**Background**

Ultra-high vacuum chambers have more ports than any one experiment uses. Laboratories need a 10 inch CF blank flange (ISO 3669 CF200) to shut a spare port. Some bore the blank for their own feedthroughs. We are a vacuum-component machine shop and expect to sell 600 a year, in batches of 50.

**Goals**

- Hold 1e-13 mbar after baking, with a helium leak below 1e-9 mbar l/s.
- Survive bakes at 450 °C and cooling to -200 °C. Only air, dry nitrogen and helium touch it.
- Weigh 12 kg at most, so that one fitter can lift it.
- Leave the centre free for customers' boring.
- Allow a dented sealing edge to be recut.
- Aim for a works cost of 150 dollars.

**Constraints**

- Outside diameter: 254 mm at most.
- Bolting: 24 holes, 8.4 +0.2/0 mm, on a 231.8 mm circle, 15° apart.
- Gasket: copper, 222.05 x 203.4 x 2 mm, in a recess 222.2 +0.2/0 mm across.
- Sealing edge: 216.9 ±0.1 mm across, 0.65 ±0.05 mm below the bolting face, tip radius 0.15 mm at most. Outside it, a 20° slope runs down to the recess wall, with a corner radius of 0.3 mm at most. The inner flank stands 2 to 40° from the axis. The floor is 1.2 ±0.1 mm deep.
- Leak testing: two opposite grooves midway between holes, 1.5 to 4 mm wide and at least 1.3 mm deep.
- Users' bolts are M8 x 60, tightened to 20 N m, each with a 1.6 mm washer and a 6.8 mm nut. They also pass through a 25 mm port flange and must end at least one thread proud.
- One atmosphere acts across the closed port.
- Tooling: no dies. Our lathe tools clear a face by only 3°.

**Design reasoning**

### What the standard leaves open

The port and its gasket fix the bolt pattern and most of the sealing profile. I can choose the material, the thickness, the shape of the back, the fine shape of the edge and grooves, and the way each surface is cut.

Two loads matter:

- **Atmosphere:** 0.101 N/mm² × π/4 × 216.9² = 3.7 kN, pressing the disc onto the port.
- **Bolts:** 20 N m / (0.2 × 8 mm) = 12.5 kN each, or 300 kN for 24. Around the edge that is 300,000 / (π × 216.9) = 440 N/mm.

The bolts govern. They pull 7.45 mm outside the edge, (231.8 - 216.9) / 2, so they bend the disc by 440 × 7.45 = 3,280 N·mm per mm.

### How thick, and how plain

The users' bolts set the upper limit. From 60 mm I take the 25 mm port flange, 8.4 mm of nut and washer, and one 1.25 mm thread. That leaves 25.3 mm.

| Option | Result | Verdict |
|---|---|---|
| Solid disc, 12 mm thick | 10.8 mm under the floor; 6 × 3,280 / 10.8² = 169 MPa, against a yield of about 170 MPa cold and less when baked | Rejected |
| Thick disc with a pocket in the back, 180 mm across and 10 mm deep | Saves 2.0 kg that the 12 kg limit does not ask for; adds cutting and removes metal where customers bore | Rejected |
| Plate welded into a machined ring | Puts a weld in the vacuum wall | Rejected |
| Solid disc, 24.6 mm thick, plain back | 23.4 mm under the floor; 6 × 3,280 / 23.4² = 36 MPa | Chosen |

At 24.6 mm the bolts end 2.0 mm proud. Even if the stress triples at the edge of a bolt hole, it stays near 110 MPa, below the cold yield. At 450 °C 304L yields at under 100 MPa, so that spot could give; its stress under the hot bolt load has to be worked out before release, then tested. Atmosphere alone causes 1.24 × 0.101 × (108.45 / 23.4)² = 2.7 MPa and an estimated sag of 0.004 mm.

The outside is 253.2 mm. With a general tolerance of ±0.5 mm it cannot exceed 254 mm. Both rim corners have 0.8 mm chamfers.

### A steel that bakes with copper

Stainless steel 304L and copper both expand by about 17 µm per metre and kelvin, so a bake changes the grip on the gasket little. Aluminium softens at 450 °C and would lose its edge. 316L resists corrosive gas better, but this flange meets none, so the cost aim decides for 304L.

The direction of the blank's grain matters too. In a slice of round bar, the inclusions run through the thickness and can become leak paths. In rolled plate they lie along the face. A forging would also serve, but dies are ruled out. I take cross-rolled plate 31.75 mm thick. A 25.4 mm plate would leave only 0.4 mm a face to clean up.

### An edge that bites and a slope that seals

When the bolting faces meet, the two edges are 2 × 0.65 = 1.3 mm apart. A 2 mm gasket is therefore bitten 0.35 mm from each side. The slope pushes copper outward, the recess wall stops it, and the trapped copper seals on the slope.

- **Tip:** a flat 0.1 mm wide instead of a sharp point, so that its depth can be gauged.
- **Inner flank:** 30° from the axis. This leaves 100° of metal behind the tip; at 2° there would be 72°.
- **Outer corner:** 0.1 mm radius. The straight slope runs to 0.13 mm from the wall; with a 0.3 mm radius it would stop 0.40 mm short.
- **Floor:** at 1.2 mm deep it clears the fully bitten gasket by 0.2 mm. A 0.4 mm radius at its edge suits a small tool nose.

Machining marks on the slope must be concentric, because a radial scratch is a leak. The slope is held to Ra 0.8 µm.

### Only 0.6 mm between hole and recess

The distance from a hole to the recess wall is 115.9 - 4.2 - 111.1 = 0.6 mm. With every tolerance against us it is 0.3 mm. The bolt circle and gasket fix this, so I protect the strip. The hole chamfers are only 0.2 mm and the recess mouth is broken by 0.1 mm. The holes are drilled with a short, stiff drill, and the wall is finished after them.

### Letting helium in without marking the slope

The two grooves are 1.6 mm wide, for a stock slitting saw 80 mm across. Their floors follow a 40 mm radius, from 4.6 mm deep at the rim to 1.48 mm at the recess wall. The mouth takes a helium needle thinner than 1.6 mm. The rising floor guides a pick under the gasket's edge, which lies 1.0 mm below the bolting face.

The slope's foot is 1.55 mm deep, so the grooves open into the recess just above it and leave the sealing surface whole.

I saw the grooves because milling would leave their corners at the wall an estimated 1.25 mm deep, 0.05 mm short. Milling them 0.05 mm deeper would cure the corners but leave the grooves only 0.08 mm above the slope, less than the general tolerance of ±0.1 mm. The saw makes the corners as deep as the middle: 1.48 mm at the wall, or 1.38 mm with the tolerance against us. It takes a second set-up, with the flange stood on edge and located by pins in two bolt holes.

### Cutting a 20° slope without the lathe tool for it

A tool that clears a face by 3° rubs on a slope that falls away at 20°. A special form tool would cut it, but our lathe has none. I grind the slope and recess wall together with a formed wheel while the disc turns, which also leaves concentric marks.

| Piece and stage | Material | Process | What it asks of the shape |
|---|---|---|---|
| Blank flange: blank | 304L plate | Plasma cutting | Stock on every face |
| Back and rim | same | Turning, first chucking | One plain diameter to grip |
| Bolting face, tip, inner flank, floor | same | Turning, second chucking | Tip and the face it is measured from are cut together |
| Holes | same | Drilling | Through holes, stock cutter sizes |
| Grooves | same | Slitting saw, with the flange stood on edge | Width and floor radius of a stock saw |
| Slope and recess wall | same | Grinding, last | Slope runs to the wall; the wheel removes groove burrs |
| Whole flange | same, bare | Alkaline wash, rinse and dry | No blind holes to trap coolant |

Apart from the plate, nothing is bought in for the flange. The gasket, bolts, nuts and washers are the user's.

### Fitting it to the port

1. Wipe both sealing edges and lay a new gasket in the recess. It has 0.15 mm of play on its diameter and stands 1.35 mm above the face, so it also centres the port flange.
2. Bring up the blank with its grooves in line with the port's.
3. Fit the bolts finger tight, then tighten crosswise in small steps to 20 N m or until the faces meet.
4. Pump down, test with helium, bake, and test again.

### Check against the brief

| Target | Verdict |
|---|---|
| 1e-13 mbar after baking | To be tested |
| Helium leak below 1e-9 mbar l/s | To be tested, with a profile trace of the first ground slope |
| -200 to 450 °C | To be tested as a joint; 304L itself suits the range |
| 12 kg at most | Met: 1,160 cm³ × 7.9 g/cm³ = 9.2 kg |
| Centre free for boring | Met: unbroken floor about 216 mm across |
| Edge can be recut | Met, but the bolting face and floor must be recut, the slope reground and the grooves deepened each time; 1 mm off in all leaves 22.4 mm under the floor and 6 × 3,280 / 22.4² = 39 MPa |
| 150 dollars | Not costed; 304L, plate, a plain back and stock cutters serve it, while the grooves' own set-up adds to it; plate, machine time and set-ups have to be priced for batches of 50 |
| Outside 254 mm at most | Met: 253.2 mm, 253.7 mm at worst |
| Bolt pattern, recess and sealing profile | Met as drawn: 24 holes of 8.4 +0.2/0 mm on 231.8 mm; recess 222.2 +0.2/0 mm; edge 216.9 ±0.1 mm across and 0.65 ±0.05 mm deep; floor 1.2 ±0.1 mm deep; slope, flank and radii as above |
| Leak grooves | Met: 1.6 mm wide and 1.48 mm deep at the wall, corners included; 1.38 mm at worst |
| Bolts one thread proud | Met at nominal lengths: 2.0 mm with the faces closed, 1.7 mm if a 0.3 mm gap remains. Missed at worst: with that gap, a disc 0.2 mm too thick and a bolt 0.6 mm short leave 0.9 mm against 1.25 mm, so the disc must be made at least 0.35 mm thinner |
| Bolt load and atmosphere | Met cold: about 36 MPa and 2.7 MPa in the disc and 110 MPa at the bolt holes, against 170 MPa; the holes at 450 °C stay open, to be calculated and tested |

The bolt torque is a weak spot too. 20 N m may not close the joint fully: I estimate a bite of 0.2 mm in quarter-hard copper and 0.3 mm in annealed copper, against the full 0.35 mm. A small gap may then stay between the faces, and the helium test must show that the seal holds. If it leaks, the users' gasket temper or bolt torque must change, which I would have to ask you.

design.py (build123d, millimetres) builds the pieces and their assembly, and ends with product, the parts list, where each made piece names the folder of its shop programs. Its other words: bodies: what moves as one, the first standing still; order: each copy with the way it comes from, and how far; part_of: the larger machine; yearly: how many are made in a year; spec: the ratings, loads, sizes and flows of such a product; tolerances: datums, sizes and fits that matter, by piece.

FILE: design.py
"""CF blank flange, 10 inch (ISO 3669 CF200): fixed, with clearance holes, sealing side up."""

from math import radians, tan

from build123d import *


OUTSIDE_D = 253.2
THICKNESS = 24.6
RIM_CHAMFER = 0.8  # the same at the plain back

# Sealing face to ISO 3669 CF200, for a 222.05 x 2 copper gasket; depths count from the bolt land
RECESS_D = 222.2
RECESS_CHAMFER = 0.1  # breaks the mouth, so that no burr holds the lands apart
KNIFE_D = 216.9
KNIFE_DEPTH = 0.65  # each edge bites 0.35 into the gasket when the lands meet
TIP_FLAT = 0.1  # within the standard's tip radius of 0.15 at most; the depth is gauged on it
FLOOR_DEPTH = 1.2
CONE_ANGLE = 20  # to the face, from the tip to the recess wall; concentric marks only
FLANK_ANGLE = 30  # to the axis, within the standard's 2 to 40
ROOT_R = 0.1  # between the cone and the recess wall, 0.3 at most
FLOOR_R = 0.4  # at the foot of the inner flank

# Bolt holes to ISO 3669 CF200, clear for M8 or 5/16 inch
BOLT_COUNT = 24
BOLT_CIRCLE_D = 231.8
HOLE_D = 8.4
HOLE_CHAMFER = 0.2  # the same at the back

# Leak-test grooves to ISO 3669, midway between holes; their floors curve down from the recess wall to the rim
GROOVE_COUNT = 2
GROOVE_ANGLE = 90
GROOVE_WIDTH = 1.6
GROOVE_DEPTH = 4.6
GROOVE_R = 40

SERVICE_C = [-200, 450]  # with a copper gasket

BOLT_PLACES = PolarLocations(BOLT_CIRCLE_D / 2, BOLT_COUNT, start_angle=180 / BOLT_COUNT).locations
KNIFE_Z = THICKNESS - KNIFE_DEPTH
FLOOR_Z = THICKNESS - FLOOR_DEPTH
CONE_D = KNIFE_D + TIP_FLAT
FLANK_D = KNIFE_D - TIP_FLAT
FLOOR_D = FLANK_D - 2 * (KNIFE_Z - FLOOR_Z) * tan(radians(FLANK_ANGLE))


def cone_z(diameter):
    """Height of the sealing cone at this diameter."""
    return KNIFE_Z - (diameter - CONE_D) / 2 * tan(radians(CONE_ANGLE))


def make_blank_flange():
    with BuildPart() as flange:
        # Disc
        with BuildSketch():
            Circle(OUTSIDE_D / 2)
        extrude(amount=THICKNESS)
        chamfer(flange.edges().filter_by(GeomType.CIRCLE), RIM_CHAMFER)

        # Gasket recess: floor, inner flank, knife tip, sealing cone and wall
        foot, root = (FLOOR_D / 2, FLOOR_Z), (RECESS_D / 2, cone_z(RECESS_D))
        with BuildSketch(Plane.XZ) as recess:
            Polygon((0, FLOOR_Z), foot, (FLANK_D / 2, KNIFE_Z), (CONE_D / 2, KNIFE_Z), root,
                    (RECESS_D / 2, THICKNESS - RECESS_CHAMFER), (RECESS_D / 2 + RECESS_CHAMFER, THICKNESS),
                    (0, THICKNESS), align=None)
            fillet(recess.vertices().sort_by_distance(root)[0], ROOT_R)
            fillet(recess.vertices().sort_by_distance(foot)[0], FLOOR_R)
        revolve(axis=Axis.Z, mode=Mode.SUBTRACT)

        # Bolt holes, chamfered at the land and at the back
        for face in (Plane.XY.offset(THICKNESS), Plane.YX):
            with Locations(face), Locations(BOLT_PLACES):
                CounterSinkHole(HOLE_D / 2, HOLE_D / 2 + HOLE_CHAMFER, THICKNESS, 90)

        # Leak-test grooves
        with Locations((0, 0, THICKNESS - GROOVE_DEPTH + GROOVE_R)), PolarLocations(OUTSIDE_D / 2, GROOVE_COUNT, GROOVE_ANGLE):
            Cylinder(GROOVE_R, GROOVE_WIDTH, rotation=(90, 0, 0), mode=Mode.SUBTRACT)
    return flange.part


if __name__ == "__main__":
    assembly = Compound(children=[
        Location((0, 0, 0)) * make_blank_flange(),  # Blank flange-1
    ])

# Points on the faces that are inspected
LAND = [BOLT_CIRCLE_D / 2, 0, THICKNESS]
WALL = [RECESS_D / 2, 0, KNIFE_Z]
TIP = [KNIFE_D / 2, 0, KNIFE_Z]
CONE = [(CONE_D + RECESS_D) / 4, 0, cone_z((CONE_D + RECESS_D) / 2)]

product = {
    "name": "CF blank flange, 10 inch (CF200)",
    "yearly": 600,
    "part_of": "ultra-high vacuum chamber",
    "pieces": {"Blank flange": {"folder": "blank_flange", "material": "stainless steel 304L", "finish": "stainless steel"}},
    "bodies": {"flange": ["Blank flange-1"]},
    "order": [{"put": ["Blank flange-1"]}],
    "spec": {
        "size": [OUTSIDE_D, OUTSIDE_D, THICKNESS],
        "grams": 9000,
        "mates": [["Blank flange-1", "CF200 flange", [0, 0, THICKNESS], [0, 0, 1]]],
        "vacuum": ["Blank flange-1"],  # only the face inside the knife edge; the rest is in air
        "mbar": 1e-13,  # baked, on a new copper gasket
        "bake_c": SERVICE_C[1],
        "range_c": SERVICE_C,
        "celsius": SERVICE_C,
        # In use one atmosphere is spread over the knife circle, and 24 bolts that are sold
        # separately press the edge into its gasket with about 300 kN
        "loads": [{"on": "Blank flange-1", "newtons": 3700, "way": [0, 0, 1], "at": [0, 0, 0]}],
    },
    "tolerances": {"Blank flange": {
        "general": "ISO 2768-mK",
        "datums": [LAND, WALL],
        "features": [
            {"at": LAND, "place": 0.025, "ra": 1.6},  # datum A, flat within 0.05
            {"at": WALL, "size": [0, 0.2], "ra": 1.6},  # datum B
            {"at": TIP, "place": 0.05, "ra": 0.8},  # knife depth
            {"at": TIP, "d": KNIFE_D, "size": [-0.1, 0.1], "position": 0.1},  # knife circle
            {"at": CONE, "place": 0.05, "ra": 0.8},  # the face that seals
            {"at": [0, 0, FLOOR_Z], "place": 0.1, "ra": 1.6},
            *({"at": [GROOVE_WIDTH / 2, side * BOLT_CIRCLE_D / 2, KNIFE_Z], "place": 0.15} for side in (1, -1)),
            *({"at": [p.position.X, p.position.Y, THICKNESS / 2], "size": [0, 0.2], "position": 0.2} for p in BOLT_PLACES),
        ],
    }},
}
